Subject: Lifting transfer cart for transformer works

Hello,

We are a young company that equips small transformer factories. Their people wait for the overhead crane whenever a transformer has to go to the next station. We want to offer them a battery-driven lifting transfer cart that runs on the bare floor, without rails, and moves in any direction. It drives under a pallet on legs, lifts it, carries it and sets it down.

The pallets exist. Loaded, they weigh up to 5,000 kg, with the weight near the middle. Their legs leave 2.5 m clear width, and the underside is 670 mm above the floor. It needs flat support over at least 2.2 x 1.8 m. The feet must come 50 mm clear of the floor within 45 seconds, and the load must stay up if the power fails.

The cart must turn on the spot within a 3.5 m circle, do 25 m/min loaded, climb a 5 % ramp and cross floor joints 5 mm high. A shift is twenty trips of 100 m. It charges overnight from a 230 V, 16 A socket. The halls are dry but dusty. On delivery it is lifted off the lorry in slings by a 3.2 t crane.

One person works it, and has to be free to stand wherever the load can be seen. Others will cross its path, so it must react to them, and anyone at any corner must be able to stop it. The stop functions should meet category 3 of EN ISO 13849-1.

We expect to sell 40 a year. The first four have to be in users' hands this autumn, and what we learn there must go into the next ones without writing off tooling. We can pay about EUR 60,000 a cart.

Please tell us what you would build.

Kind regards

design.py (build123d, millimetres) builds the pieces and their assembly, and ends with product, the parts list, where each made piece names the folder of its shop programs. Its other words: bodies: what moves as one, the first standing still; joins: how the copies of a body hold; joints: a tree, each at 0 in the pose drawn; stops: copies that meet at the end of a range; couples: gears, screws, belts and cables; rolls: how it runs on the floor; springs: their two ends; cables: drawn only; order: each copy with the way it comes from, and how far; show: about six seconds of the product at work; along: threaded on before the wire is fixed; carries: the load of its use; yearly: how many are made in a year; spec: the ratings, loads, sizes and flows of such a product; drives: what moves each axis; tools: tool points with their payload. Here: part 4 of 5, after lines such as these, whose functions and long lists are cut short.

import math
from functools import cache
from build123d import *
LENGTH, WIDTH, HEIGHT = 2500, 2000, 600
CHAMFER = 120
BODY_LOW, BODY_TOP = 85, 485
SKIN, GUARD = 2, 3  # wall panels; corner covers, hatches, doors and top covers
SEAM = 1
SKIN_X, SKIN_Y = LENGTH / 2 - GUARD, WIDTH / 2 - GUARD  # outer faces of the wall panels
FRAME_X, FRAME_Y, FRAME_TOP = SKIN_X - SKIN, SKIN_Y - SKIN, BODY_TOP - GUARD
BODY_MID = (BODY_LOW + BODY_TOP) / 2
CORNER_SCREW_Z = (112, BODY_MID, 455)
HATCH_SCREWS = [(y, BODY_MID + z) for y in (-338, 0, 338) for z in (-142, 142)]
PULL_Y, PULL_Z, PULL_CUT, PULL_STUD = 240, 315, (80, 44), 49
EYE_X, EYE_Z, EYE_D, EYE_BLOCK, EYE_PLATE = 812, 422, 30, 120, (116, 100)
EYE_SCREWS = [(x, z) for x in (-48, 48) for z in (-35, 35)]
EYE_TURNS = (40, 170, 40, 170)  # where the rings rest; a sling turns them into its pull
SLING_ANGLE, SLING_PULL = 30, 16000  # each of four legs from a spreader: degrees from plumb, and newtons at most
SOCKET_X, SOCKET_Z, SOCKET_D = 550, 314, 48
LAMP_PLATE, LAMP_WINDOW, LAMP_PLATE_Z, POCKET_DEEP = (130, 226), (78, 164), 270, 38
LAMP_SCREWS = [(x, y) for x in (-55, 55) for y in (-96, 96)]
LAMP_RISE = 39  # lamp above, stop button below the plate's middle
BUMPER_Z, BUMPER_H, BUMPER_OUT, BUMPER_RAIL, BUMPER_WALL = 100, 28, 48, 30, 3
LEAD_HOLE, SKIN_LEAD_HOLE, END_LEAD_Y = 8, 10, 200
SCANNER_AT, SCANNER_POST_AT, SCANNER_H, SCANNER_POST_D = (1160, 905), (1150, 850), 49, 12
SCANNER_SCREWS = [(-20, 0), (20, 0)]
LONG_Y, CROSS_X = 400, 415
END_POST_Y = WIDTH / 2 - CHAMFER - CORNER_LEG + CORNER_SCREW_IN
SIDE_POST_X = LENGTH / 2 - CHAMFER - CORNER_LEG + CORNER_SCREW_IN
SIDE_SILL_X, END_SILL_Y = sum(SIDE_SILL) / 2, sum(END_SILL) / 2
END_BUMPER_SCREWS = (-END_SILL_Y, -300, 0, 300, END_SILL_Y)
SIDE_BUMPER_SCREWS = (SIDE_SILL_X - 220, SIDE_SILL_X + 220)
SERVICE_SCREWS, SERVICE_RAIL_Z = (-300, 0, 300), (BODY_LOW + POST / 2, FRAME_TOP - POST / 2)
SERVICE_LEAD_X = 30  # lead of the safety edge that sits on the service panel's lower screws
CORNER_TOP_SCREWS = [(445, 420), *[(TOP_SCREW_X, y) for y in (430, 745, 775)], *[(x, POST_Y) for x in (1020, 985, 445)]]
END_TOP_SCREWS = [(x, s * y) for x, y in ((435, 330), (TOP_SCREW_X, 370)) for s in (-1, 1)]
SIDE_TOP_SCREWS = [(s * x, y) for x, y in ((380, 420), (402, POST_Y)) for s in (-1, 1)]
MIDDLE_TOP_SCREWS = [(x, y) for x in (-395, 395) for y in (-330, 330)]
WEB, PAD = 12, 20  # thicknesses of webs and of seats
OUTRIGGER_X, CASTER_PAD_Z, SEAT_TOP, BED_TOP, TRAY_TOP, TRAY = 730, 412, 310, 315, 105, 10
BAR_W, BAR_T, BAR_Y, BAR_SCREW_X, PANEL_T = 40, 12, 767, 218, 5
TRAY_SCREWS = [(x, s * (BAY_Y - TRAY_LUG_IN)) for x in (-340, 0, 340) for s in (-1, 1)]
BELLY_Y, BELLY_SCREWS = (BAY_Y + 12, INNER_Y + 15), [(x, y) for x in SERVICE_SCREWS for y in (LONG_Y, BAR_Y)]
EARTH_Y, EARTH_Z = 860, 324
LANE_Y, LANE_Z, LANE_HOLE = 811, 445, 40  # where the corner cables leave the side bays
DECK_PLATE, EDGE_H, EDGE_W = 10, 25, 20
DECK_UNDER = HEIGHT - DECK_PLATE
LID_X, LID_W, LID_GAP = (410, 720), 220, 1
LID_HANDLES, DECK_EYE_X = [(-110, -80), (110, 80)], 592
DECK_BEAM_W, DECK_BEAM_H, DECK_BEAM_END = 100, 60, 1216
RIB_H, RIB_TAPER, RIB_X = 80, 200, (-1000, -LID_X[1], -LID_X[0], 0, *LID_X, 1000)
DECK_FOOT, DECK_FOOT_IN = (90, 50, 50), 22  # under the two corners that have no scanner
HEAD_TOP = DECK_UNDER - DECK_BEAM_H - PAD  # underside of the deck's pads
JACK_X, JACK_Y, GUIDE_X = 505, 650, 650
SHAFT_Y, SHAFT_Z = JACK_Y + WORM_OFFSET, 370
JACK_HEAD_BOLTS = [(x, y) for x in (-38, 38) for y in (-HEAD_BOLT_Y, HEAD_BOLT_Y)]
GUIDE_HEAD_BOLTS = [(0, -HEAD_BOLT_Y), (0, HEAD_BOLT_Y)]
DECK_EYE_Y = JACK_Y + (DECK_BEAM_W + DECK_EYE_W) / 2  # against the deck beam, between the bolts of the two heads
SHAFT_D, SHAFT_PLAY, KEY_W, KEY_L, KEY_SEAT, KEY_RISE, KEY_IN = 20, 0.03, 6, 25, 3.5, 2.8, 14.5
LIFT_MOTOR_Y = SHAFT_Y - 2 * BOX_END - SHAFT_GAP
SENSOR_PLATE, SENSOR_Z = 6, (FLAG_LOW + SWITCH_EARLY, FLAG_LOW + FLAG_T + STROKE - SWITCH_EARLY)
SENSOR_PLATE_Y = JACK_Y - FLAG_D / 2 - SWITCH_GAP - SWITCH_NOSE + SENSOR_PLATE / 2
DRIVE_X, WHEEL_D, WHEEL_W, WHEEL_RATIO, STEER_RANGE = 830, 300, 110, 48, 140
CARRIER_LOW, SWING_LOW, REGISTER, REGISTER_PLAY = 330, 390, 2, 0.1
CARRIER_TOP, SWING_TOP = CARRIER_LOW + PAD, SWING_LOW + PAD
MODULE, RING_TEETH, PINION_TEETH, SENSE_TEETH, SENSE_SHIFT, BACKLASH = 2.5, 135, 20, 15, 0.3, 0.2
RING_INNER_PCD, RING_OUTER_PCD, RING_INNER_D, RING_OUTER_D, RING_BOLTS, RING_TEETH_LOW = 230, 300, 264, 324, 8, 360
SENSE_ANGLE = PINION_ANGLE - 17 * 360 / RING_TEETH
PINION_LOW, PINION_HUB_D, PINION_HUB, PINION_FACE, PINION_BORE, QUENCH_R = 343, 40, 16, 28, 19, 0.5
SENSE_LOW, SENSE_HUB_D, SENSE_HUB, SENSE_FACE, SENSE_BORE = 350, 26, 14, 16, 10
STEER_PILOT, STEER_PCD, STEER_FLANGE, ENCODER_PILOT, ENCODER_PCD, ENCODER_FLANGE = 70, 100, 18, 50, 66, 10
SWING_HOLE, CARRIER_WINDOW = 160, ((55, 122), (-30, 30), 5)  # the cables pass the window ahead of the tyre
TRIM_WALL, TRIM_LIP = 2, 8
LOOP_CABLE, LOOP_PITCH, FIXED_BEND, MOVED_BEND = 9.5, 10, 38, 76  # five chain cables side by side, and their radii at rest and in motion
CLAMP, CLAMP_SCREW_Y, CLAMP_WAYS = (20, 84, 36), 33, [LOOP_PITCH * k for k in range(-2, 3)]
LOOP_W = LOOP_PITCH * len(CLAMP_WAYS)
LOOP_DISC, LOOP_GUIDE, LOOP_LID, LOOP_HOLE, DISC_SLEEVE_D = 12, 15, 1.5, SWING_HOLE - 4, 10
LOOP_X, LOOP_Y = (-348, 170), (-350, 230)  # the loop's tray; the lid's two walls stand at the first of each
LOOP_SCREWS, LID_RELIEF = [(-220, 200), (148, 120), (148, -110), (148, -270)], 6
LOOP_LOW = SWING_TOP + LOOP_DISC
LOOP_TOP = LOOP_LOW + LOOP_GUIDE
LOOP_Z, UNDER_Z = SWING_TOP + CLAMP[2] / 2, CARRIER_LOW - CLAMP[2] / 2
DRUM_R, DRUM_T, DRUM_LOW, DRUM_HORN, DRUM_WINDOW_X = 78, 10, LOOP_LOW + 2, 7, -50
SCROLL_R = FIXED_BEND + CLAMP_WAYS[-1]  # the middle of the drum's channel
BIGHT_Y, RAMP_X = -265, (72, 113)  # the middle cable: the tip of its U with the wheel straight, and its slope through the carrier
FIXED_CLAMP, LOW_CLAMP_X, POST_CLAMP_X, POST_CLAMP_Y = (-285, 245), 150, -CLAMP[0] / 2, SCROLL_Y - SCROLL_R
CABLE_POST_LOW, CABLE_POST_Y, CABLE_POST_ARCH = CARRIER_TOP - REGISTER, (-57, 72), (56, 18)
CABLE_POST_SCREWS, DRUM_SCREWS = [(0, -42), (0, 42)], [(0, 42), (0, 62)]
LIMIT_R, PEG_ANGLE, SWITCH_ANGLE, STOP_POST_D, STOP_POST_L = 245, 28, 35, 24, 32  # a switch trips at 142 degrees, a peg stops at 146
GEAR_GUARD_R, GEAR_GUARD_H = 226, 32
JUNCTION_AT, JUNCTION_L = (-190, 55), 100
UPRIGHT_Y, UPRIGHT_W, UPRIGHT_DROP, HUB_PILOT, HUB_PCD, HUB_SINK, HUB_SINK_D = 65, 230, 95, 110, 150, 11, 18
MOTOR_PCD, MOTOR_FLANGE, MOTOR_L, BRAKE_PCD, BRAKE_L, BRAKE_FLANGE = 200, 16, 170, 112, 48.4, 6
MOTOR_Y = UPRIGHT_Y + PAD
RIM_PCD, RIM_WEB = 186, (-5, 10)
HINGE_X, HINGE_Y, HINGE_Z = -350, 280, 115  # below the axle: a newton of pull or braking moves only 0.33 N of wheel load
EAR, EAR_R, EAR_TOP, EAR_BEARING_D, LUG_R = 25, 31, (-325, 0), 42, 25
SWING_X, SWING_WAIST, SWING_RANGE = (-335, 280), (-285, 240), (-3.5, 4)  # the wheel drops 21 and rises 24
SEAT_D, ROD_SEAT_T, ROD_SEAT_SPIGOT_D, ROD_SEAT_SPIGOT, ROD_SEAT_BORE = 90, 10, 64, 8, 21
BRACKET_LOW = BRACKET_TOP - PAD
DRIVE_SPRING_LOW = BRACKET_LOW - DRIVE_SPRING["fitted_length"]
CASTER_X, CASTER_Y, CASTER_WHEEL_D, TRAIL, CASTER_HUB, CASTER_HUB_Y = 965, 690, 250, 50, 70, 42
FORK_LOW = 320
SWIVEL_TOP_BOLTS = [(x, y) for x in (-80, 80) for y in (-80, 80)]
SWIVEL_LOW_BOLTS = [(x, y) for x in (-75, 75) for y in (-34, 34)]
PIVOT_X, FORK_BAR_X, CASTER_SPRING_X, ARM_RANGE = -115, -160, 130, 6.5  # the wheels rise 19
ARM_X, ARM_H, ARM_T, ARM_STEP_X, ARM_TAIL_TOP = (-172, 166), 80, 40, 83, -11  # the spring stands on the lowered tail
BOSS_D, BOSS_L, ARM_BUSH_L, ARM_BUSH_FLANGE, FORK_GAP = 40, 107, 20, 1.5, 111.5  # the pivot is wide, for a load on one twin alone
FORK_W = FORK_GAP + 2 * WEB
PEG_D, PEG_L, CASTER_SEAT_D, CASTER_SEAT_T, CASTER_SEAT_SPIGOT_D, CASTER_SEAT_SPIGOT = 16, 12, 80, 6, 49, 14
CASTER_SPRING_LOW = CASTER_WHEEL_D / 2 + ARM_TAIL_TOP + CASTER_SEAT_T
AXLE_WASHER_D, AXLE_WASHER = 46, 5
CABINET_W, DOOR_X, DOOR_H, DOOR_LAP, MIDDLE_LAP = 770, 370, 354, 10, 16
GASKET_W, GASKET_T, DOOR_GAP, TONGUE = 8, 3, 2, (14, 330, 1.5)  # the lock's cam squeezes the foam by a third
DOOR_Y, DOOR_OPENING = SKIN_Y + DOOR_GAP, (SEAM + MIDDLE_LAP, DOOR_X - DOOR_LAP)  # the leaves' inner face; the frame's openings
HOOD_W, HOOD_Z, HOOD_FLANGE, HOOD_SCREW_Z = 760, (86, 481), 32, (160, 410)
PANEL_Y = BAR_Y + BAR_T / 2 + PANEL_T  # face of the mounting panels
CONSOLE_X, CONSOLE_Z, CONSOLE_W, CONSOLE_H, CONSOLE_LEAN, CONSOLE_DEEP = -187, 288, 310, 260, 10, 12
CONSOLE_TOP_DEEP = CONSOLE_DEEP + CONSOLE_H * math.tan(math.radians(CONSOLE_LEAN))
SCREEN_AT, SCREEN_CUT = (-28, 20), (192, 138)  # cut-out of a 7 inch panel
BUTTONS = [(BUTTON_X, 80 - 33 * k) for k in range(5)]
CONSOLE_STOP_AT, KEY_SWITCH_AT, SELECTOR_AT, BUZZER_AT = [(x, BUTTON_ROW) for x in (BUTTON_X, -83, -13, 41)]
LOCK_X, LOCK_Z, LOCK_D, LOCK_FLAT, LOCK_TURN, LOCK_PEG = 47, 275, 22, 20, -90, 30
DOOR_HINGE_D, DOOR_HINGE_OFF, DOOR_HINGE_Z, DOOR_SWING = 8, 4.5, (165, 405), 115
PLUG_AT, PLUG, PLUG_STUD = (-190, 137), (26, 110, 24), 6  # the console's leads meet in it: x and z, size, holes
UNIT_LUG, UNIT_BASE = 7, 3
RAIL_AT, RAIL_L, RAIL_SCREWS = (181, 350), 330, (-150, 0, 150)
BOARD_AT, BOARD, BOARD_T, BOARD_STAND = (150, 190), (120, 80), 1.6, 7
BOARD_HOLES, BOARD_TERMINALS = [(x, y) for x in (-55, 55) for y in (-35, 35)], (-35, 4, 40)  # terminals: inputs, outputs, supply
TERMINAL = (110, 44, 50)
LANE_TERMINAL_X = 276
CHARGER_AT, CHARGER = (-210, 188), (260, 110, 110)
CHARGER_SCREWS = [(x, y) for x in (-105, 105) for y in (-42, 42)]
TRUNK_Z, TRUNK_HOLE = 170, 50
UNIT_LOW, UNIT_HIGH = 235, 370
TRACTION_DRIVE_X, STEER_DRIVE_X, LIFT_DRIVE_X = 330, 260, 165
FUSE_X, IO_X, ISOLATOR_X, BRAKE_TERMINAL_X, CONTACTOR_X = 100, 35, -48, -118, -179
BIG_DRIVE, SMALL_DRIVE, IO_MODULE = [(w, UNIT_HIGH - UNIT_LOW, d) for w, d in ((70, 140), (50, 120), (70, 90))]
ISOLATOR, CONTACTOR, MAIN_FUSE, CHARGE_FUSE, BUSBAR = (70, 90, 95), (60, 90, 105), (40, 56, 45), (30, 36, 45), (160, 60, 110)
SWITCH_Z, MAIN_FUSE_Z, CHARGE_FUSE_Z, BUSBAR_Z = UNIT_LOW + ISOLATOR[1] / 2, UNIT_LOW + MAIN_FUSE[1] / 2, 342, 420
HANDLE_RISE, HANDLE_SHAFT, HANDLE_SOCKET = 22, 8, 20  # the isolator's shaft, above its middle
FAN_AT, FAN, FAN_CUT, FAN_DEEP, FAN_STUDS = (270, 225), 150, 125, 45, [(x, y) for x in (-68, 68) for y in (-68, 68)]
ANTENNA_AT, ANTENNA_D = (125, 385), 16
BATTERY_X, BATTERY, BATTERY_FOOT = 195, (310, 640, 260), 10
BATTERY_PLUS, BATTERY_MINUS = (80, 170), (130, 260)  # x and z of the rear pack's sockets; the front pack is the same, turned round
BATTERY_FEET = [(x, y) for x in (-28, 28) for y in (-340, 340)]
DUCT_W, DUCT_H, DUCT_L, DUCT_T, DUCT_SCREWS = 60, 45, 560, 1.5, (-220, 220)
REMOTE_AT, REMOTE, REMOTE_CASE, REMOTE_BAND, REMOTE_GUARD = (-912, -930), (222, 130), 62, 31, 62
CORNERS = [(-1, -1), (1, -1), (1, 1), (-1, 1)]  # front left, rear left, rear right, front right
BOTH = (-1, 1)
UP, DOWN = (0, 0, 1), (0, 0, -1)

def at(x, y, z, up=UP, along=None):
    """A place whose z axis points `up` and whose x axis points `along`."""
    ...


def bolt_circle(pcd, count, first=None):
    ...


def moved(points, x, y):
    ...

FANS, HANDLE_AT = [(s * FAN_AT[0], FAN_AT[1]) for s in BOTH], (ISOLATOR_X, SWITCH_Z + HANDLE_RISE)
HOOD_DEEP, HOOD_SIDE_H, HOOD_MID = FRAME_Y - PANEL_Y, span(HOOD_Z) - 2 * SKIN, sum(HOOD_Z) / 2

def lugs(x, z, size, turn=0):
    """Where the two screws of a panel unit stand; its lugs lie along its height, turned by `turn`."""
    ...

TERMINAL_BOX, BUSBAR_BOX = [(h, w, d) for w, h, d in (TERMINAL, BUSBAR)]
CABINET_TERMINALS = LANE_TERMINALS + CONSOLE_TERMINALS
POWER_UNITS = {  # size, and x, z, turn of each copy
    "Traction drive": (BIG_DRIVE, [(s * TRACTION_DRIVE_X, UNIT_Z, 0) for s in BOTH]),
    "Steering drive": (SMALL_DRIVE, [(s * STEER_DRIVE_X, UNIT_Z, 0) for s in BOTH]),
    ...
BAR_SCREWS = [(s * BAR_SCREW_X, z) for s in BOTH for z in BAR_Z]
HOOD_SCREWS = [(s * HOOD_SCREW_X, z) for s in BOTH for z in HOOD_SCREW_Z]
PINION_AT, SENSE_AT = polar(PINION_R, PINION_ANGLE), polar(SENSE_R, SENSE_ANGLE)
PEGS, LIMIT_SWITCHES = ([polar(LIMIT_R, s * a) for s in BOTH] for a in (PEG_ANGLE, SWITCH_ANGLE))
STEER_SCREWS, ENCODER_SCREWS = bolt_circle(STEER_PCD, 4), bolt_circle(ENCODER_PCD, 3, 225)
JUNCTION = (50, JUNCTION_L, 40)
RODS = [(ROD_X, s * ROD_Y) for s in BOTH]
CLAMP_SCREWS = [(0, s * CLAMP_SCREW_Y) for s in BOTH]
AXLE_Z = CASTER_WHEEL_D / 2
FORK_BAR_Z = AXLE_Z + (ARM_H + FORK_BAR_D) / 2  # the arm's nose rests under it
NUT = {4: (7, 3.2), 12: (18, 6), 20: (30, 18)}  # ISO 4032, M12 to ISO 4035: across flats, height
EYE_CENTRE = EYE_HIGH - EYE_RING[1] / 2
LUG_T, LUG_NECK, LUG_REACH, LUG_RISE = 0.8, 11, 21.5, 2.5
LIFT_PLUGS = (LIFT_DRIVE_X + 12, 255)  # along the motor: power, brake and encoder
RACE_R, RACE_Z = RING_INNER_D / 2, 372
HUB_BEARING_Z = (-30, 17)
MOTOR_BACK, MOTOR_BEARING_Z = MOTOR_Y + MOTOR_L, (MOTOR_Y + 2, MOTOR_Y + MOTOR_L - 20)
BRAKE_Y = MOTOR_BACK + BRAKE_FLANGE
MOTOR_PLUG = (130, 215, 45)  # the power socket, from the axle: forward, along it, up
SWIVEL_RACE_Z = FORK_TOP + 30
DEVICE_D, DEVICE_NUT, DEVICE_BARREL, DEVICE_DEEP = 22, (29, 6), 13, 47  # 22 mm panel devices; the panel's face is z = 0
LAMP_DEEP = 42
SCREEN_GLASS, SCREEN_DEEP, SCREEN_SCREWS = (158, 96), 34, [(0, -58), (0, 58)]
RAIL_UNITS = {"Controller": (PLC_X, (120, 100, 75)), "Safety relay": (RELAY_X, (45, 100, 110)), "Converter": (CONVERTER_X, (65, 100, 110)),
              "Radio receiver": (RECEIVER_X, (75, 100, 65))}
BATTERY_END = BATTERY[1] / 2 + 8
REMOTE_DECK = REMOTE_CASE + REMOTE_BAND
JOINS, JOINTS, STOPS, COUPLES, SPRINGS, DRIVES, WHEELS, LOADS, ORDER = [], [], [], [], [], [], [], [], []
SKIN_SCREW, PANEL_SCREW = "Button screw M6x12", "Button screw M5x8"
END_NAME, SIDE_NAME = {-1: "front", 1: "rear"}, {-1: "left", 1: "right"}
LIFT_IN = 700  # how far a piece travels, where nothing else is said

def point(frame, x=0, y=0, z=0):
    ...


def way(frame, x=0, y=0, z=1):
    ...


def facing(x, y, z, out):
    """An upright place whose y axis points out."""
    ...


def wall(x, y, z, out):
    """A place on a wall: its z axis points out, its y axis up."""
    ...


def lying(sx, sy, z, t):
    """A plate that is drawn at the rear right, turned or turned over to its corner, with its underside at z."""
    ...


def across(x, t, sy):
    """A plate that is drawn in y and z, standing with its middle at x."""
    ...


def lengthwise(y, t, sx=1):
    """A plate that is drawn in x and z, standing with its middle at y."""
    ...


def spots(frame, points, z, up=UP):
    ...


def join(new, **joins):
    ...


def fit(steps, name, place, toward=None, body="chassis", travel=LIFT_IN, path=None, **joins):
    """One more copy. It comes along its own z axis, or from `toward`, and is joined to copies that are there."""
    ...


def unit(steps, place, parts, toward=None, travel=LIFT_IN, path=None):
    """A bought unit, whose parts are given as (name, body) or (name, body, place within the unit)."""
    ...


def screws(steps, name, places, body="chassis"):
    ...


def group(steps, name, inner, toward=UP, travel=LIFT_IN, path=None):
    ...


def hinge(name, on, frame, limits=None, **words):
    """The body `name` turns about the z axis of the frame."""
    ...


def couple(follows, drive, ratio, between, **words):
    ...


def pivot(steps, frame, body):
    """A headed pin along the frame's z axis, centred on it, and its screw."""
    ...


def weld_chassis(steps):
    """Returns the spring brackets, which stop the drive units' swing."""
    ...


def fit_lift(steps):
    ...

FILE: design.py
def fit_caster(steps, sx, sy):
    name, frame, fork, arm_steps = f"{END_NAME[sx]} {SIDE_NAME[sy]} caster", at(sx * CASTER_X, sy * CASTER_Y, 0), [], []
    swivel, arm = f"{name} swivel", f"{name} arm"
    axis = frame * at(0, 0, AXLE_Z, (0, -1, 0))
    pin = axis * Pos(PIVOT_X, 0, 0)

    def end_screw(place, body):
        fit(fork, "Axle washer", place, None, body)
        screws(fork, "Cap screw M12x25", [place * Pos(0, 0, AXLE_WASHER)], body)

    plate = fit(fork, "Fork plate", frame * Pos(0, 0, FORK_LOW), body=swivel)
    post = fit(fork, "Bump post", frame * Pos(TRAIL, 0, 0), DOWN, swivel, weld=[plate])
    cheeks = [fit(fork, "Fork cheek", frame * lengthwise(s * (FORK_W - WEB) / 2, WEB), DOWN, swivel, weld=[plate]) for s in BOTH]
    stop = fit(fork, "Fork bar", axis * Pos(FORK_BAR_X, FORK_BAR_Z - AXLE_Z, 0), DOWN, swivel, weld=cheeks)
    fit(fork, "Caster spring seat", frame * at(CASTER_SPRING_X, 0, FORK_LOW, DOWN), None, swivel, glue=[plate])  # retaining compound; the spring keeps it seated
    unit(fork, frame, [("Swivel head", "chassis"), ("Swivel ring", swivel)])
    screws(fork, "Cap screw M16x45", spots(frame, SWIVEL_LOW_BOLTS, FORK_LOW, DOWN), swivel)
    spring = fit(fork, "Caster spring", frame * Pos(CASTER_SPRING_X, 0, CASTER_SPRING_LOW), DOWN, swivel)
    bar = fit(arm_steps, "Caster arm", axis, body=arm)
    boss = fit(arm_steps, "Arm boss", pin, None, arm, weld=[bar])
    for s in BOTH:
        fit(arm_steps, "Arm bush", pin * at(0, 0, s * BOSS_L / 2, (0, 0, s)), None, arm, 40, press=[boss])
    fit(arm_steps, "Caster spring seat", frame * Pos(CASTER_SPRING_X, 0, AXLE_Z + ARM_TAIL_TOP), None, arm, glue=[bar])
    group(fork, arm, arm_steps, DOWN)
    fit(fork, "Caster pin", pin, None, swivel)
    fit(fork, "Caster axle", axis * Pos(TRAIL, 0, 0), None, arm)
    hinge(swivel, "chassis", frame * Pos(0, 0, SWIVEL_RACE_Z))
    hinge(arm, swivel, pin, [0, ARM_RANGE])
    for s in BOTH:
        wheel, hub = f"{name} {SIDE_NAME[s]} wheel", frame * at(TRAIL, s * CASTER_HUB_Y, AXLE_Z, (0, s, 0))
        end_screw(frame * at(PIVOT_X, s * FORK_W / 2, AXLE_Z, (0, s, 0)), swivel)
        fit(fork, "Axle spacer", hub * Pos(0, 0, ARM_T / 2 - CASTER_HUB_Y), None, arm)
        WHEELS.append([wheel, unit(fork, hub, [("Caster tread", wheel), ("Caster wheel", wheel), ("Caster bearings", arm)])[0]])
        end_screw(hub * Pos(0, 0, CASTER_HUB), arm)
        hinge(wheel, arm, hub * Pos(0, 0, CASTER_HUB / 2))
    group(steps, name, fork, DOWN)
    screws(steps, "Cap screw M16x40", spots(frame, SWIVEL_TOP_BOLTS, CASTER_PAD_Z + PAD))
    STOPS.extend({"joint": arm, "at": end, "between": [bar, piece]} for end, piece in ((0, stop), (ARM_RANGE, post)))
    SPRINGS.append({"copy": spring, "from": [arm, point(frame, CASTER_SPRING_X, 0, CASTER_SPRING_LOW)],
                    "to": [swivel, point(frame, CASTER_SPRING_X, 0, FORK_LOW - CASTER_SEAT_T)]})


def drive_frame(sx):
    return at(sx * DRIVE_X, 0, 0, UP, (sx, 0, 0))


def fit_clamp(steps, place, body):
    fit(steps, "Cable clamp", place, None, body)
    screws(steps, "Button screw M6x45", spots(place, CLAMP_SCREWS, CLAMP[2]), body)


def fit_drive_unit(steps, sx, brackets):
    frame, inner = drive_frame(sx), []
    swing, steer, wheel, rotor, pinion, sense = (f"{END_NAME[sx]} {part}"
            for part in ("swing", "steering", "wheel", "rotor", "pinion", "encoder gear"))
    axle = frame * at(0, 0, WHEEL_D / 2, (0, 1, 0), (-1, 0, 0))
    carrier = fit(inner, "Carrier", frame * Pos(0, 0, CARRIER_LOW), body=steer)
    upright = fit(inner, "Upright", axle * Pos(0, 0, UPRIGHT_Y), DOWN, steer, weld=[carrier])
    for s in BOTH:
        fit(inner, "Gusset", frame * Pos(0, MOTOR_Y, CARRIER_LOW) * across(s * (UPRIGHT_W / 2 - WEB), WEB, 1), DOWN, steer,
            weld=[carrier, upright])

    geared, place = [], frame * Pos(*PINION_AT, CARRIER_LOW)
    steer_by = unit(geared, place, [("Steering motor", steer), ("Steering output", pinion)])
    gear = frame * Pos(*PINION_AT, PINION_LOW)
    small = fit(geared, "Pinion", gear, None, pinion)
    screws(geared, "Set screw M6x10", [gear * at((SHAFT_PLAY - PINION_BORE) / 2 - 10, 0, PINION_HUB / 2, (-1, 0, 0))], pinion)
    group(inner, pinion, geared, DOWN)
    screws(inner, "Cap screw M6x30", spots(place, STEER_SCREWS, -STEER_FLANGE, DOWN), steer)  # it drops out to free the wheel

    geared, place, turn = [], frame * Pos(*SENSE_AT, CARRIER_LOW), Rot(0, 0, SENSE_ANGLE + 180)
    unit(geared, place, [("Angle encoder", steer), ("Encoder shaft", sense, turn)])
    feeler = frame * Pos(*SENSE_AT, SENSE_LOW) * turn
    smaller = fit(geared, "Encoder gear", feeler, None, sense)
    screws(geared, "Set screw M4x8", [feeler * at(1 - SENSE_BORE / 2 - 8, 0, SENSE_HUB / 2, (-1, 0, 0))], sense)
    group(inner, sense, geared, DOWN)
    screws(inner, "Cap screw M4x20", spots(place, ENCODER_SCREWS, -ENCODER_FLANGE, DOWN), steer)

    fit(inner, "Carrier trim", frame * Pos(CARRIER_WINDOW[0][0], 0, CARRIER_LOW), way(frame, 1, 0, 0), steer, 2 * TRIM_LIP, glue=[carrier])
    ring = unit(inner, frame, [("Ring gear", swing), ("Ring race", steer)])[0]
    screws(inner, "Cap screw M12x40", spots(frame, bolt_circle(RING_INNER_PCD, RING_BOLTS), CARRIER_LOW, DOWN), steer)
    screws(inner, "Cap screw M16x20", spots(frame, PEGS, CARRIER_TOP), steer)
    for place in spots(frame, LIMIT_SWITCHES, CARRIER_LOW):
        fit(inner, "Proximity switch", place, DOWN, steer)
    post = frame * Pos(POST_CLAMP_X, 0, 0)
    fit(inner, "Cable post", post * Pos(0, 0, CABLE_POST_LOW) * across(0, PAD, 1), UP, steer)
    screws(inner, "Cap screw M8x30", spots(post, CABLE_POST_SCREWS, CARRIER_LOW, DOWN), steer)
    for place in (post * Pos(0, POST_CLAMP_Y, SWING_TOP), frame * at(LOW_CLAMP_X, 0, CARRIER_LOW, DOWN)):
        fit_clamp(inner, place, steer)
    box = frame * at(*JUNCTION_AT, CARRIER_LOW, DOWN)
    fit(inner, "Junction box", box, None, steer)
    screws(inner, "Button screw M5x12", spots(box, lugs(0, 0, JUNCTION), UNIT_BASE), steer)

    hub = []
    bearings = [("Hub bearing", steer, Pos(0, 0, z)) for z in HUB_BEARING_Z] + [("Hub seal", wheel, Pos(0, 0, HUB_BEARING_Z[1] + 24))]
    sun, drum = unit(hub, axle, [("Sun shaft", rotor), ("Wheel hub", wheel), ("Hub spindle", steer), *bearings])[:2]
    WHEELS.append([wheel, unit(hub, axle, [("Drive tyre", wheel), ("Wheel rim", wheel)], way(axle, z=-1))[0]])
    screws(hub, "Cap screw M12x35", spots(axle, bolt_circle(RIM_PCD, 8), RIM_WEB[0], DOWN), wheel)
    group(inner, wheel, hub, path=[way(axle, z=-10), [0, 0, -LIFT_IN]])
    screws(inner, "Cap screw M10x20", spots(axle, bolt_circle(HUB_PCD, 8), MOTOR_Y - HUB_SINK), steer)
    bearings = [("Motor bearing", steer, Pos(0, 0, z)) for z in MOTOR_BEARING_Z]
    wheel_by = unit(inner, axle, [("Motor stator", steer), ("Motor rotor", rotor), ("Motor case", steer), ("Motor encoder", steer),
                                  *bearings])[:2]
    screws(inner, "Cap screw M12x35", spots(axle, bolt_circle(MOTOR_PCD, 4), MOTOR_Y + MOTOR_FLANGE), steer)
    brake = [(f"Brake {part}", steer) for part in ("body", "plate", "flange", "band", "lever")]
    unit(inner, axle * Pos(0, 0, BRAKE_Y), brake + [("Brake rotor", rotor)])
    screws(inner, "Cap screw M6x65", spots(axle, bolt_circle(BRAKE_PCD, 3, 90), BRAKE_Y + BRAKE_L), steer)

    welded, pins = [], [frame * at(HINGE_X, s * HINGE_Y, HINGE_Z, (0, s, 0), (1, 0, 0)) for s in BOTH]
    plate = fit(welded, "Swing plate", frame * at(0, 0, SWING_TOP, DOWN), body=swing)
    fit(welded, "Stop post", frame * Pos(-LIMIT_R, 0, SWING_LOW - STOP_POST_L), DOWN, swing, weld=[plate])
    ears = [fit(welded, "Swing ear", frame * Pos(HINGE_X, 0, HINGE_Z) * lengthwise(s * HINGE_Y, EAR), DOWN, swing, weld=[plate]) for s in BOTH]
    fit(welded, "Gear guard", frame * Pos(0, 0, SWING_LOW - GEAR_GUARD_H), DOWN, swing, weld=[plate])
    for ear, pin in zip(ears, pins):
        fit(welded, "Ear bush", pin, way(frame, 0, -1, 0), swing, 40, press=[ear])
    group(inner, swing, welded)
    screws(inner, "Cap screw M12x40", spots(frame, bolt_circle(RING_OUTER_PCD, RING_BOLTS), SWING_TOP), swing)
    fit(inner, "Loop disc", frame * Pos(0, 0, SWING_TOP), None, swing)
    for place in spots(frame, LOOP_SCREWS, SWING_TOP):
        fit(inner, "Disc sleeve", place, None, swing, 30)
    fit(inner, "Loop guide", frame * Pos(0, 0, LOOP_LOW), None, swing)
    fit(inner, "Loop drum", frame * Pos(0, 0, DRUM_LOW), None, steer)
    screws(inner, "Button screw M6x20", spots(post, DRUM_SCREWS, DRUM_LOW + DRUM_T), steer)
    fit_clamp(inner, frame * at(*FIXED_CLAMP, SWING_TOP, UP, (0, 1, 0)), swing)
    fit(inner, "Loop lid", frame * Pos(0, 0, LOOP_TOP), None, swing)
    screws(inner, "Button screw M6x45", spots(frame, LOOP_SCREWS, LOOP_TOP + LOOP_LID), swing)
    group(steps, f"{END_NAME[sx]} drive unit", inner, path=[way(frame, 30, 0, 5), way(frame, 0, 0, LIFT_IN)])
    for pin in pins:
        pivot(steps, pin, "chassis")
    for s, rod in zip(BOTH, spots(frame, RODS, 0)):
        bracket, nut, seated = brackets[sx, sx * s], NUT[20][1], []
        fit(steps, "Spring rod", rod * Pos(0, 0, SWING_TOP + nut + 4), None, swing)
        fit(steps, "Nut M20", rod * Pos(0, 0, SWING_TOP), None, swing)
        spring = fit(steps, "Drive spring", rod * Pos(0, 0, DRIVE_SPRING_LOW), DOWN)
        seat = fit(seated, "Rod seat", rod * Pos(0, 0, DRIVE_SPRING_LOW), None, swing)
        tube = fit(seated, "Stop tube", rod * Pos(0, 0, DRIVE_SPRING_LOW + ROD_SEAT_SPIGOT), None, swing, weld=[seat])
        fit(seated, "Nut M20", rod * Pos(0, 0, DRIVE_SPRING_LOW - ROD_SEAT_T - nut), DOWN, swing, weld=[seat])  # it sets the preload
        group(steps, seat.lower(), seated, DOWN)
        fit(steps, "Nut M20", rod * Pos(0, 0, DRIVE_SPRING_LOW - ROD_SEAT_T - 2 * nut), DOWN, swing)
        SPRINGS.append({"copy": spring, "from": [swing, point(rod, z=DRIVE_SPRING_LOW)], "to": ["chassis", point(rod, z=BRACKET_LOW)]})
        STOPS.extend({"joint": swing, "at": end, "between": [piece, bracket]} for end, piece in zip(SWING_RANGE, (plate, tube)))

    hinge(swing, "chassis", frame * at(HINGE_X, 0, HINGE_Z, (0, -1, 0)), list(SWING_RANGE))  # over hollows and bumps
    hinge(steer, swing, frame * Pos(0, 0, RACE_Z), [-STEER_RANGE, STEER_RANGE])  # the controller's range; the pegs stop it 6 further
    hinge(pinion, steer, gear)
    hinge(sense, steer, feeler)
    hinge(wheel, steer, axle)
    hinge(rotor, steer, axle * Pos(0, 0, MOTOR_Y))
    couple(pinion, steer, RING_TEETH / PINION_TEETH, [small, ring])
    couple(sense, steer, RING_TEETH / SENSE_TEETH, [smaller, ring])
    couple(rotor, wheel, -WHEEL_RATIO, [sun, drum], unit=True)
    DRIVES.append({"joint": steer, "by": steer_by, "rated": 500, "peak": 1000, "speed": 76})
    DRIVES.append({"joint": wheel, "by": wheel_by, "rated": 820, "peak": 1600, "speed": 187, "brake": True})


def fit_device(steps, place, kind, front, contacts=True, body="chassis"):
    """A 22 mm device: its front parts go in from outside, nut and contacts from behind."""
    behind = way(place, z=-1)
    unit(steps, place, [(name, body) for name in front], travel=80)
    fit(steps, f"{kind} nut", place, behind, body, 60)
    if contacts:
        fit(steps, f"{kind} contacts", place, behind, body, 60)


def fit_panel_units(steps, face, name, size, places):
    for x, z, turn in places:
        fit(steps, name, face * Pos(x, z, 0) * Rot(0, 0, turn))
    screws(steps, PANEL_SCREW, spots(face, [p for x, z, turn in places for p in lugs(x, z, size, turn)], UNIT_BASE))


CONTROL_FACE, POWER_FACE = wall(0, -PANEL_Y, 0, (0, -1)), at(0, PANEL_Y, 0, (0, 1, 0), (-1, 0, 0))
LEAF_FACE, LIFT_OFF = wall(0, -DOOR_Y, 0, (0, -1)), [[0, 0, 20], [0, -200, 0]]
CONSOLE_Y = (CONSOLE_DEEP + CONSOLE_TOP_DEEP) / 2 - DOOR_Y
CONSOLE_FACE = wall(CONSOLE_X, CONSOLE_Y, CONSOLE_Z, (0, -1)) * Rot(-CONSOLE_LEAN, 0, 0)


def fit_power_panel(steps):
    inner = []
    panel = fit(inner, "Power panel", lengthwise(PANEL_Y - PANEL_T / 2, PANEL_T))
    fit(inner, "Window trim", POWER_FACE, snap=[panel])
    for name, (size, places) in POWER_UNITS.items():
        fit_panel_units(inner, POWER_FACE, name, size, [(-x, z, turn) for x, z, turn in places])
    group(steps, "power panel", inner, path=[[0, 5, 0], [0, 0, LIFT_IN]])
    screws(steps, "Cap screw M8x16", spots(POWER_FACE, BAR_SCREWS, 0))
    fit(steps, "Isolator shaft", wall(HANDLE_AT[0], PANEL_Y + ISOLATOR[2] - HANDLE_SOCKET, HANDLE_AT[1], (0, 1)))


def fit_batteries(steps):
    """The packs are charged in place. A crane changes them from above, once deck and middle top are off; tray and harness stay."""
    earth = wall(CROSS_X + WEB / 2, -EARTH_Y, EARTH_Z, (1, 0))
    fit(steps, "Earth lug", earth, path=[[30, 0, 0], [0, 0, -LIFT_IN]])
    screws(steps, SKIN_SCREW, [earth * Pos(0, 0, LUG_T)])
    inner = []
    fit(inner, "Battery tray", at(0, 0, TRAY_TOP - TRAY))
    fit(inner, "Cable duct", at(0, 0, TRAY_TOP))
    screws(inner, SKIN_SCREW, spots(Location(), [(0, y) for y in DUCT_SCREWS], TRAY_TOP + DUCT_T))
    group(steps, "battery tray", inner, DOWN)
    screws(steps, "Cap screw M10x20", spots(Location(), TRAY_SCREWS, TRAY_TOP - TRAY, DOWN))
    for s in BOTH:
        battery = at(s * BATTERY_X, 0, TRAY_TOP, UP, (s, 0, 0))
        fit(steps, "Battery", battery)
        screws(steps, "Cap screw M10x20", spots(battery, BATTERY_FEET, BATTERY_FOOT))


def door_hinges(s):
    return [at(s * (DOOR_X + DOOR_HINGE_OFF), -DOOR_Y - DOOR_HINGE_OFF, z) for z in DOOR_HINGE_Z]


def weld_sockets(steps, leaf, body, s):
    for place in door_hinges(s):
        fit(steps, "Hinge socket", place * Rot(0, 0, 90 - 90 * s), (s, 0, 0), body, weld=[leaf])


def fit_console(steps):
    """The left leaf. It is wired on the bench, and plugged in when it hangs."""
    inner, leaf, back = [], "console", (0, 1, 0)
    front = fit(inner, "Console front", LEAF_FACE, body=leaf)
    console = fit(inner, "Console", CONSOLE_FACE, back, leaf, weld=[front])
    for s in BOTH:
        fit(inner, "Console cheek", Pos(0, -DOOR_Y, CONSOLE_Z) * across(CONSOLE_X + s * (CONSOLE_W + SKIN) / 2, SKIN, 1), body=leaf,
            path=[[0, 100, 0]], weld=[front, console])
    fit(inner, "Console tongue", LEAF_FACE * Pos(-SEAM, BODY_MID, -TONGUE[2]), back, leaf, weld=[front])
    weld_sockets(inner, front, leaf, -1)
    plug = LEAF_FACE * at(*PLUG_AT, 0, DOWN, (0, 1, 0))
    for place in spots(plug, lugs(0, 0, PLUG), 0):
        fit(inner, "Weld stud", place, None, leaf, 30, weld=[front])
    fit(inner, "Console plug", plug, None, leaf)
    for place in spots(plug, lugs(0, 0, PLUG), UNIT_BASE):
        fit(inner, "Nut M4", place, None, leaf, 30)

    place = CONSOLE_FACE * Pos(*SCREEN_AT, 0)
    screen, glass = unit(inner, place, [("Screen", leaf), ("Screen glass", leaf)], travel=100)
    join(glass, glue=[screen])
    for turn in (0, 180):
        fit(inner, "Screen clamp", place * Rot(0, 0, turn), way(CONSOLE_FACE, z=-1), leaf, 60)
    screws(inner, "Button screw M5x12", spots(place, SCREEN_SCREWS, -SCREEN_DEEP - 3, DOWN), leaf)
    devices = [(spot, "Button", ["Push button", "Button cap"]) for spot in BUTTONS] + [
        (CONSOLE_STOP_AT, "Console stop", ["Console stop body", "Console stop head"]), (KEY_SWITCH_AT, "Key switch", ["Key switch"]),
        (SELECTOR_AT, "Selector", ["Selector"])]
    for spot, kind, parts in devices:
        fit_device(inner, CONSOLE_FACE * Pos(*spot, 0) * Rot(0, 0, 90), kind, parts, body=leaf)
    fit_device(inner, CONSOLE_FACE * Pos(*BUZZER_AT, 0), "Buzzer", ["Buzzer"], contacts=False, body=leaf)
    group(steps, leaf, inner, path=LIFT_OFF)


def fit_cabinet(steps):
    inner, face, out, back = [], CONTROL_FACE, (0, -1, 0), (0, 1, 0)
    panel = fit(inner, "Control panel", face * Pos(0, 0, -PANEL_T))
    for place in spots(face, moved(BOARD_HOLES, *BOARD_AT), 0):
        fit(inner, "Standoff", place * Pos(0, 0, -PANEL_T), back, press=[panel])
    fit(inner, "Driver board", face * Pos(*BOARD_AT, BOARD_STAND))
    screws(inner, "Cap screw M3x6", spots(face, moved(BOARD_HOLES, *BOARD_AT), BOARD_STAND + BOARD_T))
    fit(inner, "Trunk grommet", face * Pos(0, TRUNK_Z, 0), snap=[panel])
    fit(inner, "Charger", face * at(*CHARGER_AT, -PANEL_T, DOWN))
    screws(inner, "Button screw M5x12", spots(face, moved(CHARGER_SCREWS, *CHARGER_AT), 0))
    fit_panel_units(inner, face, "Terminal block", TERMINAL_BOX, CABINET_TERMINALS)
    rail = fit(inner, "DIN rail", face * Pos(*RAIL_AT, 0))
    screws(inner, "Button screw M5x6", spots(face, [(RAIL_AT[0] + x, RAIL_AT[1]) for x in RAIL_SCREWS], 1))
    for name, (x, size) in RAIL_UNITS.items():
        fit(inner, name, face * Pos(x, RAIL_AT[1], 0), snap=[rail])
    group(steps, "control panel", inner, out)
    screws(steps, "Cap screw M8x16", spots(face, BAR_SCREWS, 0))

    inner, sides = [], []
    frame = fit(inner, "Cabinet frame", wall(0, -FRAME_Y, 0, (0, -1)))
    for s, name in zip(BOTH, ("Front cabinet side", "Rear cabinet side")):
        sides.append(fit(inner, name, at(s * HOOD_W / 2, -PANEL_Y, HOOD_MID, (-s, 0, 0), out), back, weld=[frame]))
    for z in (HOOD_Z[0], HOOD_Z[1] - SKIN):
        fit(inner, "Cabinet lid", at(0, -PANEL_Y - HOOD_DEEP / 2, z), back, weld=[frame, *sides])
    for s, side in zip(BOTH, sides):
        for place in door_hinges(s):
            fit(inner, "Hinge leaf", place, out, weld=[frame])
        fit(inner, "Lane grommet", wall(s * HOOD_W / 2, -LANE_Y, LANE_Z, (s, 0)), travel=30, snap=[side])
        fit(inner, "Door gasket", wall(s * sum(DOOR_OPENING) / 2, -SKIN_Y, 0, (0, -1)), glue=[frame])
    group(steps, "cabinet", inner, out)
    screws(steps, PANEL_SCREW, spots(face, HOOD_SCREWS, SKIN))
    fit_console(steps)

    inner, lock = [], wall(LOCK_X, -DOOR_Y - GUARD, LOCK_Z, (0, -1))
    door = fit(inner, "Door", LEAF_FACE, body="door")
    weld_sockets(inner, door, "door", 1)
    lock_barrel, knob = unit(inner, lock, [("Lock barrel", "door"), ("Lock knob", "lock")])
    fit(inner, "Lock nut", lock, back, "door")
    cam = fit(inner, "Lock cam", lock, back, "lock")
    group(steps, "door", inner, path=LIFT_OFF)  # it is hung with its lock open
    hinge("door", "chassis", door_hinges(1)[0], [0, DOOR_SWING], after={"lock": LOCK_TURN}, lifts_off=True, holds_by="hand")
    hinge("lock", "door", lock, [LOCK_TURN, 0], holds_by=[cam, frame])
    hinge("console", "chassis", door_hinges(-1)[0], [-DOOR_SWING, 0], after={"lock": LOCK_TURN, "door": 90}, lifts_off=True,
          holds_by=["Console tongue-1", door])
    STOPS.extend({"joint": "lock", "at": end, "between": [knob, lock_barrel]} for end in (LOCK_TURN, 0))


def chamfer_frame(sx, sy):
    return wall(sx * (LENGTH - CHAMFER) / 2, sy * (WIDTH - CHAMFER) / 2, 0, (sx, sy))


def has_scanner(sx, sy):
    return sx != sy

def fit_tops(steps):
    for sx, sy in CORNERS:
        place, inner = lying(sx, sy, FRAME_TOP, GUARD), []
        top = fit(inner, "Scanner top" if has_scanner(sx, sy) else "Corner top", place)
        if has_scanner(sx, sy):
            scanner, post = (at(sx * x, sy * y, BODY_TOP) for x, y in (SCANNER_AT, SCANNER_POST_AT))
            unit(inner, scanner, [("Scanner", "chassis"), ("Scanner window", "chassis")])
            fit(inner, "Scanner post", post)
            screws(inner, SKIN_SCREW, spots(scanner, SCANNER_SCREWS, -GUARD, DOWN) + [post * at(0, 0, -GUARD, DOWN)])
            fit(inner, "Scanner hood", scanner * lying(sx, sy, SCANNER_H, GUARD), UP)
            screws(inner, SKIN_SCREW, [post * Pos(0, 0, SCANNER_H + GUARD)])
        group(steps, top.lower(), inner, (sx, 0, 0), 900)
    tops = [(sx * x, sy * y) for sx, sy in CORNERS for x, y in CORNER_TOP_SCREWS] + MIDDLE_TOP_SCREWS
    fit(steps, "Middle top", at(0, 0, FRAME_TOP))
    for s in BOTH:
        fit(steps, "End top", lying(s, s, FRAME_TOP, GUARD))
        fit(steps, "Side top", lying(s, s, FRAME_TOP, GUARD))
        tops += [(s * x, s * y) for x, y in END_TOP_SCREWS + SIDE_TOP_SCREWS]
    screws(steps, SKIN_SCREW, spots(Location(), tops, BODY_TOP))


def fit_bumper(steps, kind, place, holes):
    rail = fit(steps, f"{kind} bumper rail", place, way(place, 0, 1, 0))
    screws(steps, SKIN_SCREW, [place * at(x, BUMPER_WALL, 0, (0, 1, 0)) for x in holes])
    return fit(steps, f"{kind} safety edge", place, way(place, 0, 1, 0), snap=[rail])


def fit_skins(steps):
    for sx in BOTH:
        face, inner = wall(sx * SKIN_X, 0, 0, (sx, 0)), []
        fit(steps, "End panel", face * Pos(0, 0, -SKIN))
        screws(steps, SKIN_SCREW, spots(face, [(s * LONG_Y, BODY_MID) for s in BOTH], 0))
        fit_bumper(steps, "End", facing(sx * SKIN_X, 0, BUMPER_Z, (sx, 0)), END_BUMPER_SCREWS)
        hatch = fit(inner, "Hatch", face)
        for pull in spots(face, [(s * PULL_Y, PULL_Z) for s in BOTH], GUARD):
            fit(inner, "Pull", pull)
            for place in spots(pull, [(s * PULL_STUD, 0) for s in BOTH], -GUARD, DOWN):
                fit(inner, "Nut M4", place, travel=30)
        group(steps, hatch.lower(), inner, (sx, 0, 0))
        screws(steps, SKIN_SCREW, spots(face, HATCH_SCREWS, GUARD))
    for s in BOTH:
        belly = lying(s, s, BODY_LOW - SKIN, SKIN)
        fit(steps, "Belly plate", belly, DOWN)
        screws(steps, SKIN_SCREW, spots(belly, BELLY_SCREWS, 0, DOWN))
    face, inner = wall(0, SKIN_Y, 0, (0, 1)), []
    fit(inner, "Service panel", lengthwise(SKIN_Y - SKIN / 2, SKIN), (0, 1, 0))
    for x, z in FANS:
        fan = wall(x, SKIN_Y, z, (0, 1))
        unit(inner, fan, [("Filter fan", "chassis"), ("Filter mat", "chassis")])
        for place in spots(fan, FAN_STUDS, -SKIN, DOWN):
            fit(inner, "Nut M4", place, travel=60)
    for (x, z), kind, name in ((HANDLE_AT, "Isolator", "Isolator handle"), (ANTENNA_AT, "Antenna", "Antenna")):
        fit_device(inner, wall(x, SKIN_Y, z, (0, 1)), kind, [name], contacts=False)
    group(steps, "service panel", inner, (0, 1, 0))
    screws(steps, SKIN_SCREW, spots(face, [(x, SERVICE_RAIL_Z[1]) for x in SERVICE_SCREWS], 0))
    fit_bumper(steps, "Middle", facing(0, SKIN_Y, SERVICE_RAIL_Z[0], (0, 1)), SERVICE_SCREWS)  # its screws hold the panel's lower edge too
    for (sx, sy), turn in zip(CORNERS, EYE_TURNS):
        out, place = (0, sy, 0), lengthwise(sy * (SKIN_Y - SKIN / 2), SKIN, sx)
        if (sx, sy) == (1, -1):
            inner, socket = [], wall(SOCKET_X, -SKIN_Y, SOCKET_Z, (0, -1))
            fit(inner, "Socket panel", place)
            fit(inner, "Charging socket", socket)
            fit(inner, "Socket nut", socket, (0, 1, 0))
            group(steps, "socket panel", inner, out)
        else:
            fit(steps, "Side panel", place, out)
        eye = wall(sx * EYE_X, sy * SKIN_Y, EYE_Z, (0, sy))
        screws(steps, SKIN_SCREW, [wall(sx * CROSS_X, sy * SKIN_Y, BODY_MID, (0, sy))])
        fit(steps, "Eye plate", eye)
        screws(steps, "Button screw M6x16", spots(eye, EYE_SCREWS, GUARD))
        swivel, seat = f"{END_NAME[sx]} {SIDE_NAME[sy]} eye", eye * Pos(0, 0, -SKIN)
        ring = unit(steps, seat, [("Eye bolt", "chassis"), ("Eye ring", swivel, Rot(0, 0, turn))])[1]
        hinge(swivel, "chassis", seat)
        LOADS.append({"on": ring, "newtons": SLING_PULL, "way": way(Rot(0, -sx * SLING_ANGLE, 0)), "at": point(seat, z=EYE_CENTRE)})
        edge = fit_bumper(steps, "Side", at(0, sy * SKIN_Y, BUMPER_Z, (0, 0, sx * sy), (sx, 0, 0)), SIDE_BUMPER_SCREWS)
        if sy < 0:
            joint, leaf = ("door", "Door-1") if sx > 0 else ("console", "Console front-1")
            STOPS.append({"joint": joint, "at": sx * DOOR_SWING, "between": [leaf, edge]})

        corner, nutted, inner = chamfer_frame(sx, sy), [], []
        cover = fit(nutted, "Corner cover", corner)
        for place in spots(corner, moved(LAMP_SCREWS, 0, LAMP_PLATE_Z), -GUARD, DOWN):
            fit(nutted, "Clinch nut M6", place, travel=20, press=[cover])
        group(steps, cover.lower(), nutted, way(corner))
        screws(steps, SKIN_SCREW, [wall(sx * SIDE_POST_X, sy * WIDTH / 2, z, (0, sy)) for z in CORNER_SCREW_Z])
        screws(steps, SKIN_SCREW, [wall(sx * LENGTH / 2, sy * END_POST_Y, z, (sx, 0)) for z in CORNER_SCREW_Z])
        face, behind = corner * Pos(0, LAMP_PLATE_Z, 0), way(corner, z=-1)
        floor = face * Pos(0, 0, -POCKET_DEEP)
        plate = fit(inner, "Lamp plate", face)
        pocket = fit(inner, "Lamp pocket", floor, behind, weld=[plate])
        for s in BOTH:
            fit(inner, "Pocket end", floor * lengthwise(s * (LAMP_WINDOW[1] + SKIN) / 2, SKIN), behind, weld=[plate, pocket])
        fit_device(inner, floor * Pos(0, LAMP_RISE, 0), "Lamp", ["Corner lamp"], contacts=False)
        fit_device(inner, floor * Pos(0, -LAMP_RISE, 0), "Stop", ["Stop body", "Stop head"])
        group(steps, plate.lower(), inner, way(corner))
        screws(steps, SKIN_SCREW, spots(face, LAMP_SCREWS, SKIN))


def fit_deck(steps):
    inner, plates, beams, ribs = [], {}, {}, {}

    def weld(name, place, *to, toward=DOWN):
        return fit(inner, name, place, toward, "deck", weld=to)

    for s in BOTH:
        plates[s] = weld("Deck plate", lying(s, s, DECK_UNDER, DECK_PLATE), *plates.values())
        beams[s] = weld("Deck beam", at(0, s * JACK_Y, DECK_UNDER - DECK_BEAM_H / 2), plates[s])
        for sx in BOTH:
            weld("Beam cap", wall(sx * DECK_BEAM_END, s * JACK_Y, DECK_UNDER - DECK_BEAM_H / 2, (sx, 0)), beams[s])
    centre = weld("Centre rib", Pos(0, 0, DECK_UNDER) * lengthwise(0, WEB), *plates.values())
    for x in RIB_X:
        ribs[x] = weld("Cross rib", Pos(0, 0, DECK_UNDER) * across(x, WEB, 1), centre, *plates.values(), *beams.values())
    z = DECK_UNDER - EDGE_H / 2
    for s in BOTH:
        weld("Side edge bar", facing(0, s * (WIDTH - EDGE_W) / 2, z, (0, s)), plates[s])
        weld("End edge bar", facing(s * (LENGTH - EDGE_W) / 2, 0, z, (s, 0)), *plates.values())
    for sx, sy in CORNERS:
        corner = chamfer_frame(sx, sy)
        weld("Corner edge bar", facing(*point(corner, 0, z, -EDGE_W / 2), (sx, sy)), plates[sy])
        if not has_scanner(sx, sy):
            weld("Deck foot", facing(*point(corner, 0, DECK_UNDER - DECK_FOOT[2] / 2, -DECK_FOOT_IN - DECK_FOOT[1] / 2), (sx, sy)),
                 plates[sy])
        pad = weld("Deck pad", lying(sx, sy, HEAD_TOP, PAD), beams[sy], *[ribs[sx * x] for x in LID_X])
        weld("Deck eye block", at(sx * DECK_EYE_X, sy * DECK_EYE_Y, HEAD_TOP + PAD), pad, beams[sy], toward=UP)
    group(steps, "deck", inner)
    bolts = moved(JACK_HEAD_BOLTS, JACK_X, JACK_Y) + moved(GUIDE_HEAD_BOLTS, GUIDE_X, JACK_Y)
    screws(steps, "Cap screw M16x40", spots(Location(), [(sx * x, sy * y) for sx, sy in CORNERS for x, y in bolts], HEAD_TOP + PAD), "deck")
    for sx, sy in CORNERS:
        fit(steps, "Deck lid", at(sx * sum(LID_X) / 2, sy * JACK_Y, DECK_UNDER), body="deck", rests=[beams[sy]])
    knobs = [("Joystick", (s * 60, 10)) for s in BOTH] + [("Remote stop", (-35, -32))] + [("Remote toggle", (x, -40)) for x in (20, 45, 70)]
    parts = [(name, "deck") for name in ("Remote case", "Remote top", "Remote guard")] + [(name, "deck", Pos(*spot, REMOTE_DECK + 3))
            for name, spot in knobs]
    join(unit(steps, at(*REMOTE_AT, HEIGHT), parts)[0], rests=[plates[-1]])


BRACKETS = weld_chassis(ORDER)
fit_lift(ORDER)
for corner in CORNERS:
    fit_caster(ORDER, *corner)
for end in BOTH:
    fit_drive_unit(ORDER, end, BRACKETS)
fit_power_panel(ORDER)
fit_cabinet(ORDER)
fit_batteries(ORDER)
fit_tops(ORDER)
fit_skins(ORDER)
fit_deck(ORDER)


# ---------------------------------------------------------------- harness
BEND = 3.5  # bend radius, in cable diameters
POWER, SIGNAL, PLUS, MINUS = "orange rubber", "black rubber", "red rubber", "blue rubber"
CABLES = []


def route(d, *corners, body="chassis", frame=Location()):
    """The points of a cable that runs straight from corner to corner and is bent round each. A fourth number is a bend's own radius."""
    points = [Vector(*point(frame, *c[:3])) for c in corners]
    ways = [(b - a).normalized() for a, b in zip(points, points[1:])]
    through = [(points[0], ways[0])]
    for c, p, a, b in zip(corners[1:], points[1:], ways, ways[1:]):
        reach = (c[3] if c[3:] else BEND * d) * math.tan(math.radians(a.get_angle(b)) / 2)
        through += [(p - a * reach, a), (p + b * reach, b)]
    through.append((points[-1], ways[-1]))
    through = through[:1] + [(p, w) for (last, _), (p, w) in zip(through, through[1:]) if (p - last).length > 0.1]
    return [[body, [round(v, 2) for v in p], [round(v, 4) for v in w]] for p, w in through]


def cable(d, finish, *corners, then=(), **where):
    CABLES.append({"d": d, "finish": finish, "through": route(d, *corners, **where) + list(then)})


def jumper(d, a, b, out, finish=SIGNAL):
    """A loop between two terminals that face the same way; `out` is how far it stands off."""
    cable(d, finish, a, *[tuple(u + v for u, v in zip(p, out)) for p in (a, b)], b)


def front_loop(d, finish, a, b, y):
    """A loop out to y between two terminals in the fronts of power units, each given as (x, z, the unit's size)."""
    cable(d, finish, (a[0], PANEL_Y + a[2][2], a[1]), (a[0], y, a[1]), (b[0], y, b[1]), (b[0], PANEL_Y + b[2][2], b[1]))


def wire_power():
    pole, (plus_x, plus_z), (minus_x, minus_z), studs = BATTERY_END, BATTERY_PLUS, BATTERY_MINUS, UNIT_LOW + 16
    jumper(16, (minus_x, -pole, minus_z), (-plus_x, -pole, plus_z), (0, -90, 0))  # in series: the rear pack's minus to the front pack's plus
    cable(16, PLUS, (plus_x, pole, plus_z), (plus_x, 560, plus_z), (FUSE_X, 680, plus_z), (FUSE_X, 803, plus_z), (FUSE_X, 803, UNIT_LOW))
    front_loop(16, PLUS, (FUSE_X, studs, MAIN_FUSE), (ISOLATOR_X + 18, studs, ISOLATOR), 945)
    front_loop(16, PLUS, (ISOLATOR_X - 18, studs, ISOLATOR), (CONTACTOR_X, studs, CONTACTOR), 945)
    front_loop(16, PLUS, (CONTACTOR_X + 18, SWITCH_Z + 28, CONTACTOR), (-55, BUSBAR_Z - 16, BUSBAR), 958)
    cable(16, MINUS, (-minus_x, pole, minus_z), (-minus_x, 420, minus_z), (-minus_x, 600, 172), (CONTACTOR_X, 720, 172),
          (CONTACTOR_X, 850, 172), (CONTACTOR_X, 850, UNIT_LOW))
    feed, end = BUSBAR_Z - 7, BUSBAR[0] / 2
    cable(16, MINUS, (CONTACTOR_X, 868, UNIT_LOW + CONTACTOR[1]), (CONTACTOR_X, 868, feed), (-end, 868, feed))
    front_loop(8, PLUS, (FUSE_X, CHARGE_FUSE_Z + 6, CHARGE_FUSE), (FUSE_X, MAIN_FUSE_Z + 14, MAIN_FUSE), 860)
    feeds = [(s * x, d, ys) for s in BOTH for x, d, ys in ((TRACTION_DRIVE_X, 12, (812, 840)), (STEER_DRIVE_X, 8, (798, 826)))]
    for x, d, ys in feeds + [(LIFT_DRIVE_X + 20, 10, (858, 874))]:
        for y, finish in zip(ys, (PLUS, MINUS)):
            cable(d, finish, (math.copysign(end, x), y, feed), (x, y, feed), (x, y, UNIT_HIGH))
    plug_y, (power, signal) = LIFT_MOTOR_Y + 60, LIFT_PLUGS
    cable(14, POWER, (power, 850, UNIT_LOW), (power, 850, 180), (power, 660, 180), (power, 660, SHAFT_Z), (power, plug_y, SHAFT_Z))
    cable(8, SIGNAL, (145, 850, UNIT_LOW), (145, 850, 198), (145, 690, 198), (145, 690, 270), (signal, 670, 270), (signal, 640, SHAFT_Z),
          (signal, plug_y, SHAFT_Z))
    for z, y, x in zip(SENSOR_Z, (515, 502), (IO_X + 20, IO_X + 10)):
        cable(5, SIGNAL, (GUIDE_X, SENSOR_PLATE_Y - 35, z), (GUIDE_X, y, z), (560, y, 228), (x, y, 228), (x, 600, 205), (x, 850, 205),
              (x, 850, UNIT_LOW))
    edge_z = SERVICE_RAIL_Z[0]
    cable(5, SIGNAL, (SERVICE_LEAD_X, SKIN_Y + 8, edge_z), (SERVICE_LEAD_X, 850, edge_z), (SERVICE_LEAD_X, 850, UNIT_LOW))
    bus = [(-TRACTION_DRIVE_X, BIG_DRIVE), (-STEER_DRIVE_X, SMALL_DRIVE), (IO_X, IO_MODULE), (LIFT_DRIVE_X, BIG_DRIVE),
           (STEER_DRIVE_X, SMALL_DRIVE), (TRACTION_DRIVE_X, BIG_DRIVE)]
    for (a, first), (b, second) in zip(bus, bus[1:]):
        front_loop(5, "purple rubber", (a + 8, 360, first), (b - 8, 360, second), 938)
    coils = [(-STEER_DRIVE_X, SMALL_DRIVE, -11, 344, 920), (CONTACTOR_X, CONTACTOR, -11, 284, 905),
             (LIFT_DRIVE_X, BIG_DRIVE, 11, 320, 938), (STEER_DRIVE_X, SMALL_DRIVE, 11, 332, 938)]
    for x, size, side, z, y in coils:  # from the brake terminals to the three brake pairs and the contactor's coil
        front_loop(5, SIGNAL, (BRAKE_TERMINAL_X + side, z, TERMINAL), (x, z, size), y)
    for s in BOTH:
        x, top = IO_X + 26 * s, FAN_AT[1] + (FAN_CUT - 1) / 2
        cable(8, SIGNAL, (x, PANEL_Y + IO_MODULE[2], 345), (x, 905, 345), (x, 905, 462), (s * 130, 905, 462), (s * 185, LANE_Y, LANE_Z),
              (s * (LANE_TERMINAL_X - TERMINAL[0] / 2), LANE_Y, LANE_Z))
        cable(4, SIGNAL, (x, PANEL_Y + IO_MODULE[2], 298), (x, 978, 298), (x, 978, 335), (s * FAN_AT[0], 978, 335), (s * FAN_AT[0], 978, top))


def wire_drive_unit(sx):
    """Five chain cables run along the lid's wall, and back in a U onto the drum. Steering rolls the U along the wall, and twists nothing."""
    frame, axle, box_low, d = drive_frame(sx), WHEEL_D / 2, CARRIER_LOW - JUNCTION[2], LOOP_CABLE
    here = dict(body=f"{END_NAME[sx]} steering", frame=frame)
    plug, motor_y, socket_z = MOTOR_PLUG, PINION_AT[1], (CARRIER_LOW - 180, CARRIER_LOW - 220)
    lane, sill, back, floor, over_trim = 345, sx * (CROSS_X - 5), -CLAMP[0] - FIXED_BEND, CABLE_POST_LOW + 4, CABLE_POST_LOW + 7.5

    def still(*corners):
        return [(*corner, FIXED_BEND) for corner in corners]

    def phase(k):
        pin = (plug[0] + 8 * k, plug[1] + 6 * k)
        return POWER, (TRACTION_DRIVE_X, 860 + LOOP_PITCH * k), [(223 + LOOP_PITCH * k, 110 + 4 * k, 254), (*pin, 254), (*pin, axle + plug[2])]

    runs = [  # finish, place under the drive, and the way on from the low clamp, in the order of the clamps' ways
        phase(1), phase(0), phase(-1),
        (POWER, (STEER_DRIVE_X + 10, 860), [(200, CLAMP_WAYS[3], 200), (130, motor_y, socket_z[0]), (50, motor_y, socket_z[0])]),
        (SIGNAL, (STEER_DRIVE_X - 12, 860), [(212, 90, UNDER_Z), (150, 182, 302), (JUNCTION_AT[0] + 12, 182, 302),
                                             (JUNCTION_AT[0] + 12, JUNCTION_AT[1] + JUNCTION_L / 2, 302)])]
    for (finish, (x, y), onward), v in zip(runs, CLAMP_WAYS):
        u, z, held = FIXED_CLAMP[0] - v, 177 + v, POST_CLAMP_Y + v
        riser, side = sx * (DRIVE_X + u), sx * lane
        crossing = [(sill, lane, z), (sill, side, z)] * (sx < 0)  # the units are alike, so the front one is fed from the left
        fixed = route(d, (sx * x, y, UNIT_LOW), *still((sx * x, y, z), (sx * x, lane, z), *crossing), (riser, side, z, MOVED_BEND),
                      (riser, side, LOOP_Z, MOVED_BEND), (riser, sx * FIXED_CLAMP[1], LOOP_Z))
        outer, wound, tip, scroll = LOOP_X[0] + LOOP_W / 2 - v, DRUM_R + LOOP_W / 2 - v, BIGHT_Y - 2 * v, SCROLL_R - v
        bight = -(outer + wound) / 2
        turns = [(u, 200, 300 - v), (outer, 40, 300 + v), (outer, tip, bight), (-wound, tip, bight), (-wound, wound, wound)]
        loop = route(d, (u, FIXED_CLAMP[1], LOOP_Z), *[(p, q, LOOP_Z, r) for p, q, r in turns], (0, wound, LOOP_Z),
                     body=f"{END_NAME[sx]} swing", frame=frame)
        steered = route(d, (0, wound, LOOP_Z), (scroll, wound, LOOP_Z, scroll), (scroll, held, LOOP_Z, scroll),
                        *still((back, held, LOOP_Z), (back, v, floor), (RAMP_X[0], v, over_trim), (RAMP_X[1], v, UNDER_Z),
                               (onward[0][0], v, UNDER_Z), *onward), **here)
        CABLES.append({"d": d, "finish": finish, "through": fixed[:-1] + loop[:-1] + steered})
    cable(5, SIGNAL, (-180, 15, box_low), (-180, 15, 200), (-180, motor_y, socket_z[1]), (-50, motor_y, socket_z[1]), **here)
    cable(5, SIGNAL, (-200, 15, box_low), (-200, 15, 210), (*SENSE_AT, 210), (*SENSE_AT, CARRIER_LOW - 60), **here)
    cable(5, SIGNAL, (-180, 95, box_low), (-180, 95, axle), (-180, plug[1], axle), (-95, plug[1], axle), **here)
    brake = BRAKE_Y + 33
    cable(5, SIGNAL, (-200, 95, box_low), (-200, 95, 200), (-110, brake, axle - 20), (-61, brake, axle - 20), **here)
    (x, y), tail = LIMIT_SWITCHES[1], CARRIER_LOW - 32
    cable(5, SIGNAL, (-205, JUNCTION_AT[1] + JUNCTION_L / 2, 298), (-205, 140, 298), (-150, 172, 278), (150, 172, 278), (x, y, 278),
          (x, y, tail), **here)
    cable(5, SIGNAL, (-205, JUNCTION_AT[1] - JUNCTION_L / 2, 305), (-205, -75, 305), (100, -75, 305), (x, -y, 255), (x, -y, tail), **here)
    front_loop(5, SIGNAL, (sx * (STEER_DRIVE_X + 10), 305, SMALL_DRIVE), (sx * TRACTION_DRIVE_X, 305, BIG_DRIVE), 938)


def wire_corner(sx, sy):
    def lead(dy, dz, *onward, lane=True):
        corners = [(LANE_TERMINAL_X + TERMINAL[0] / 2, LANE_Y + dy, LANE_Z + dz),
                   (470, LANE_Y + dy, LANE_Z + dz)] + [(650, 905 + dy, 378 + dz)] * lane + list(onward)
        cable(5, SIGNAL, *[(sx * x, sy * y, z) for x, y, z in corners])

    def behind(rise, depth):
        return point(chamfer_frame(1, 1), 0, LAMP_PLATE_Z + rise, -POCKET_DEEP - depth)

    lamp, stop = behind(LAMP_RISE, LAMP_DEEP + 25), behind(-LAMP_RISE, DEVICE_DEEP + 25)
    lead(-6, -6, (1060, 899, 372), (*lamp[:2], 372), lamp, behind(LAMP_RISE, LAMP_DEEP))
    lead(6, -6, (1075, 911, 372), (1075, 911, stop[2]), stop, behind(-LAMP_RISE, DEVICE_DEEP))
    lead(0, 0, (1020, 905, 378), (1168, 800, 378), (1168, 470, 378), (1168, 470, 200), (1168, END_LEAD_Y, 170),
         (1155, END_LEAD_Y, BUMPER_Z), (SKIN_X + 8, END_LEAD_Y, BUMPER_Z))
    lead(6, 6, (520, 905, LANE_Z), (SIDE_SILL_X, 890, BUMPER_Z), (SIDE_SILL_X, SKIN_Y + 8, BUMPER_Z), lane=False)
    if has_scanner(sx, sy):
        lead(-6, 6, (*SCANNER_AT, 384), (*SCANNER_AT, BODY_TOP))
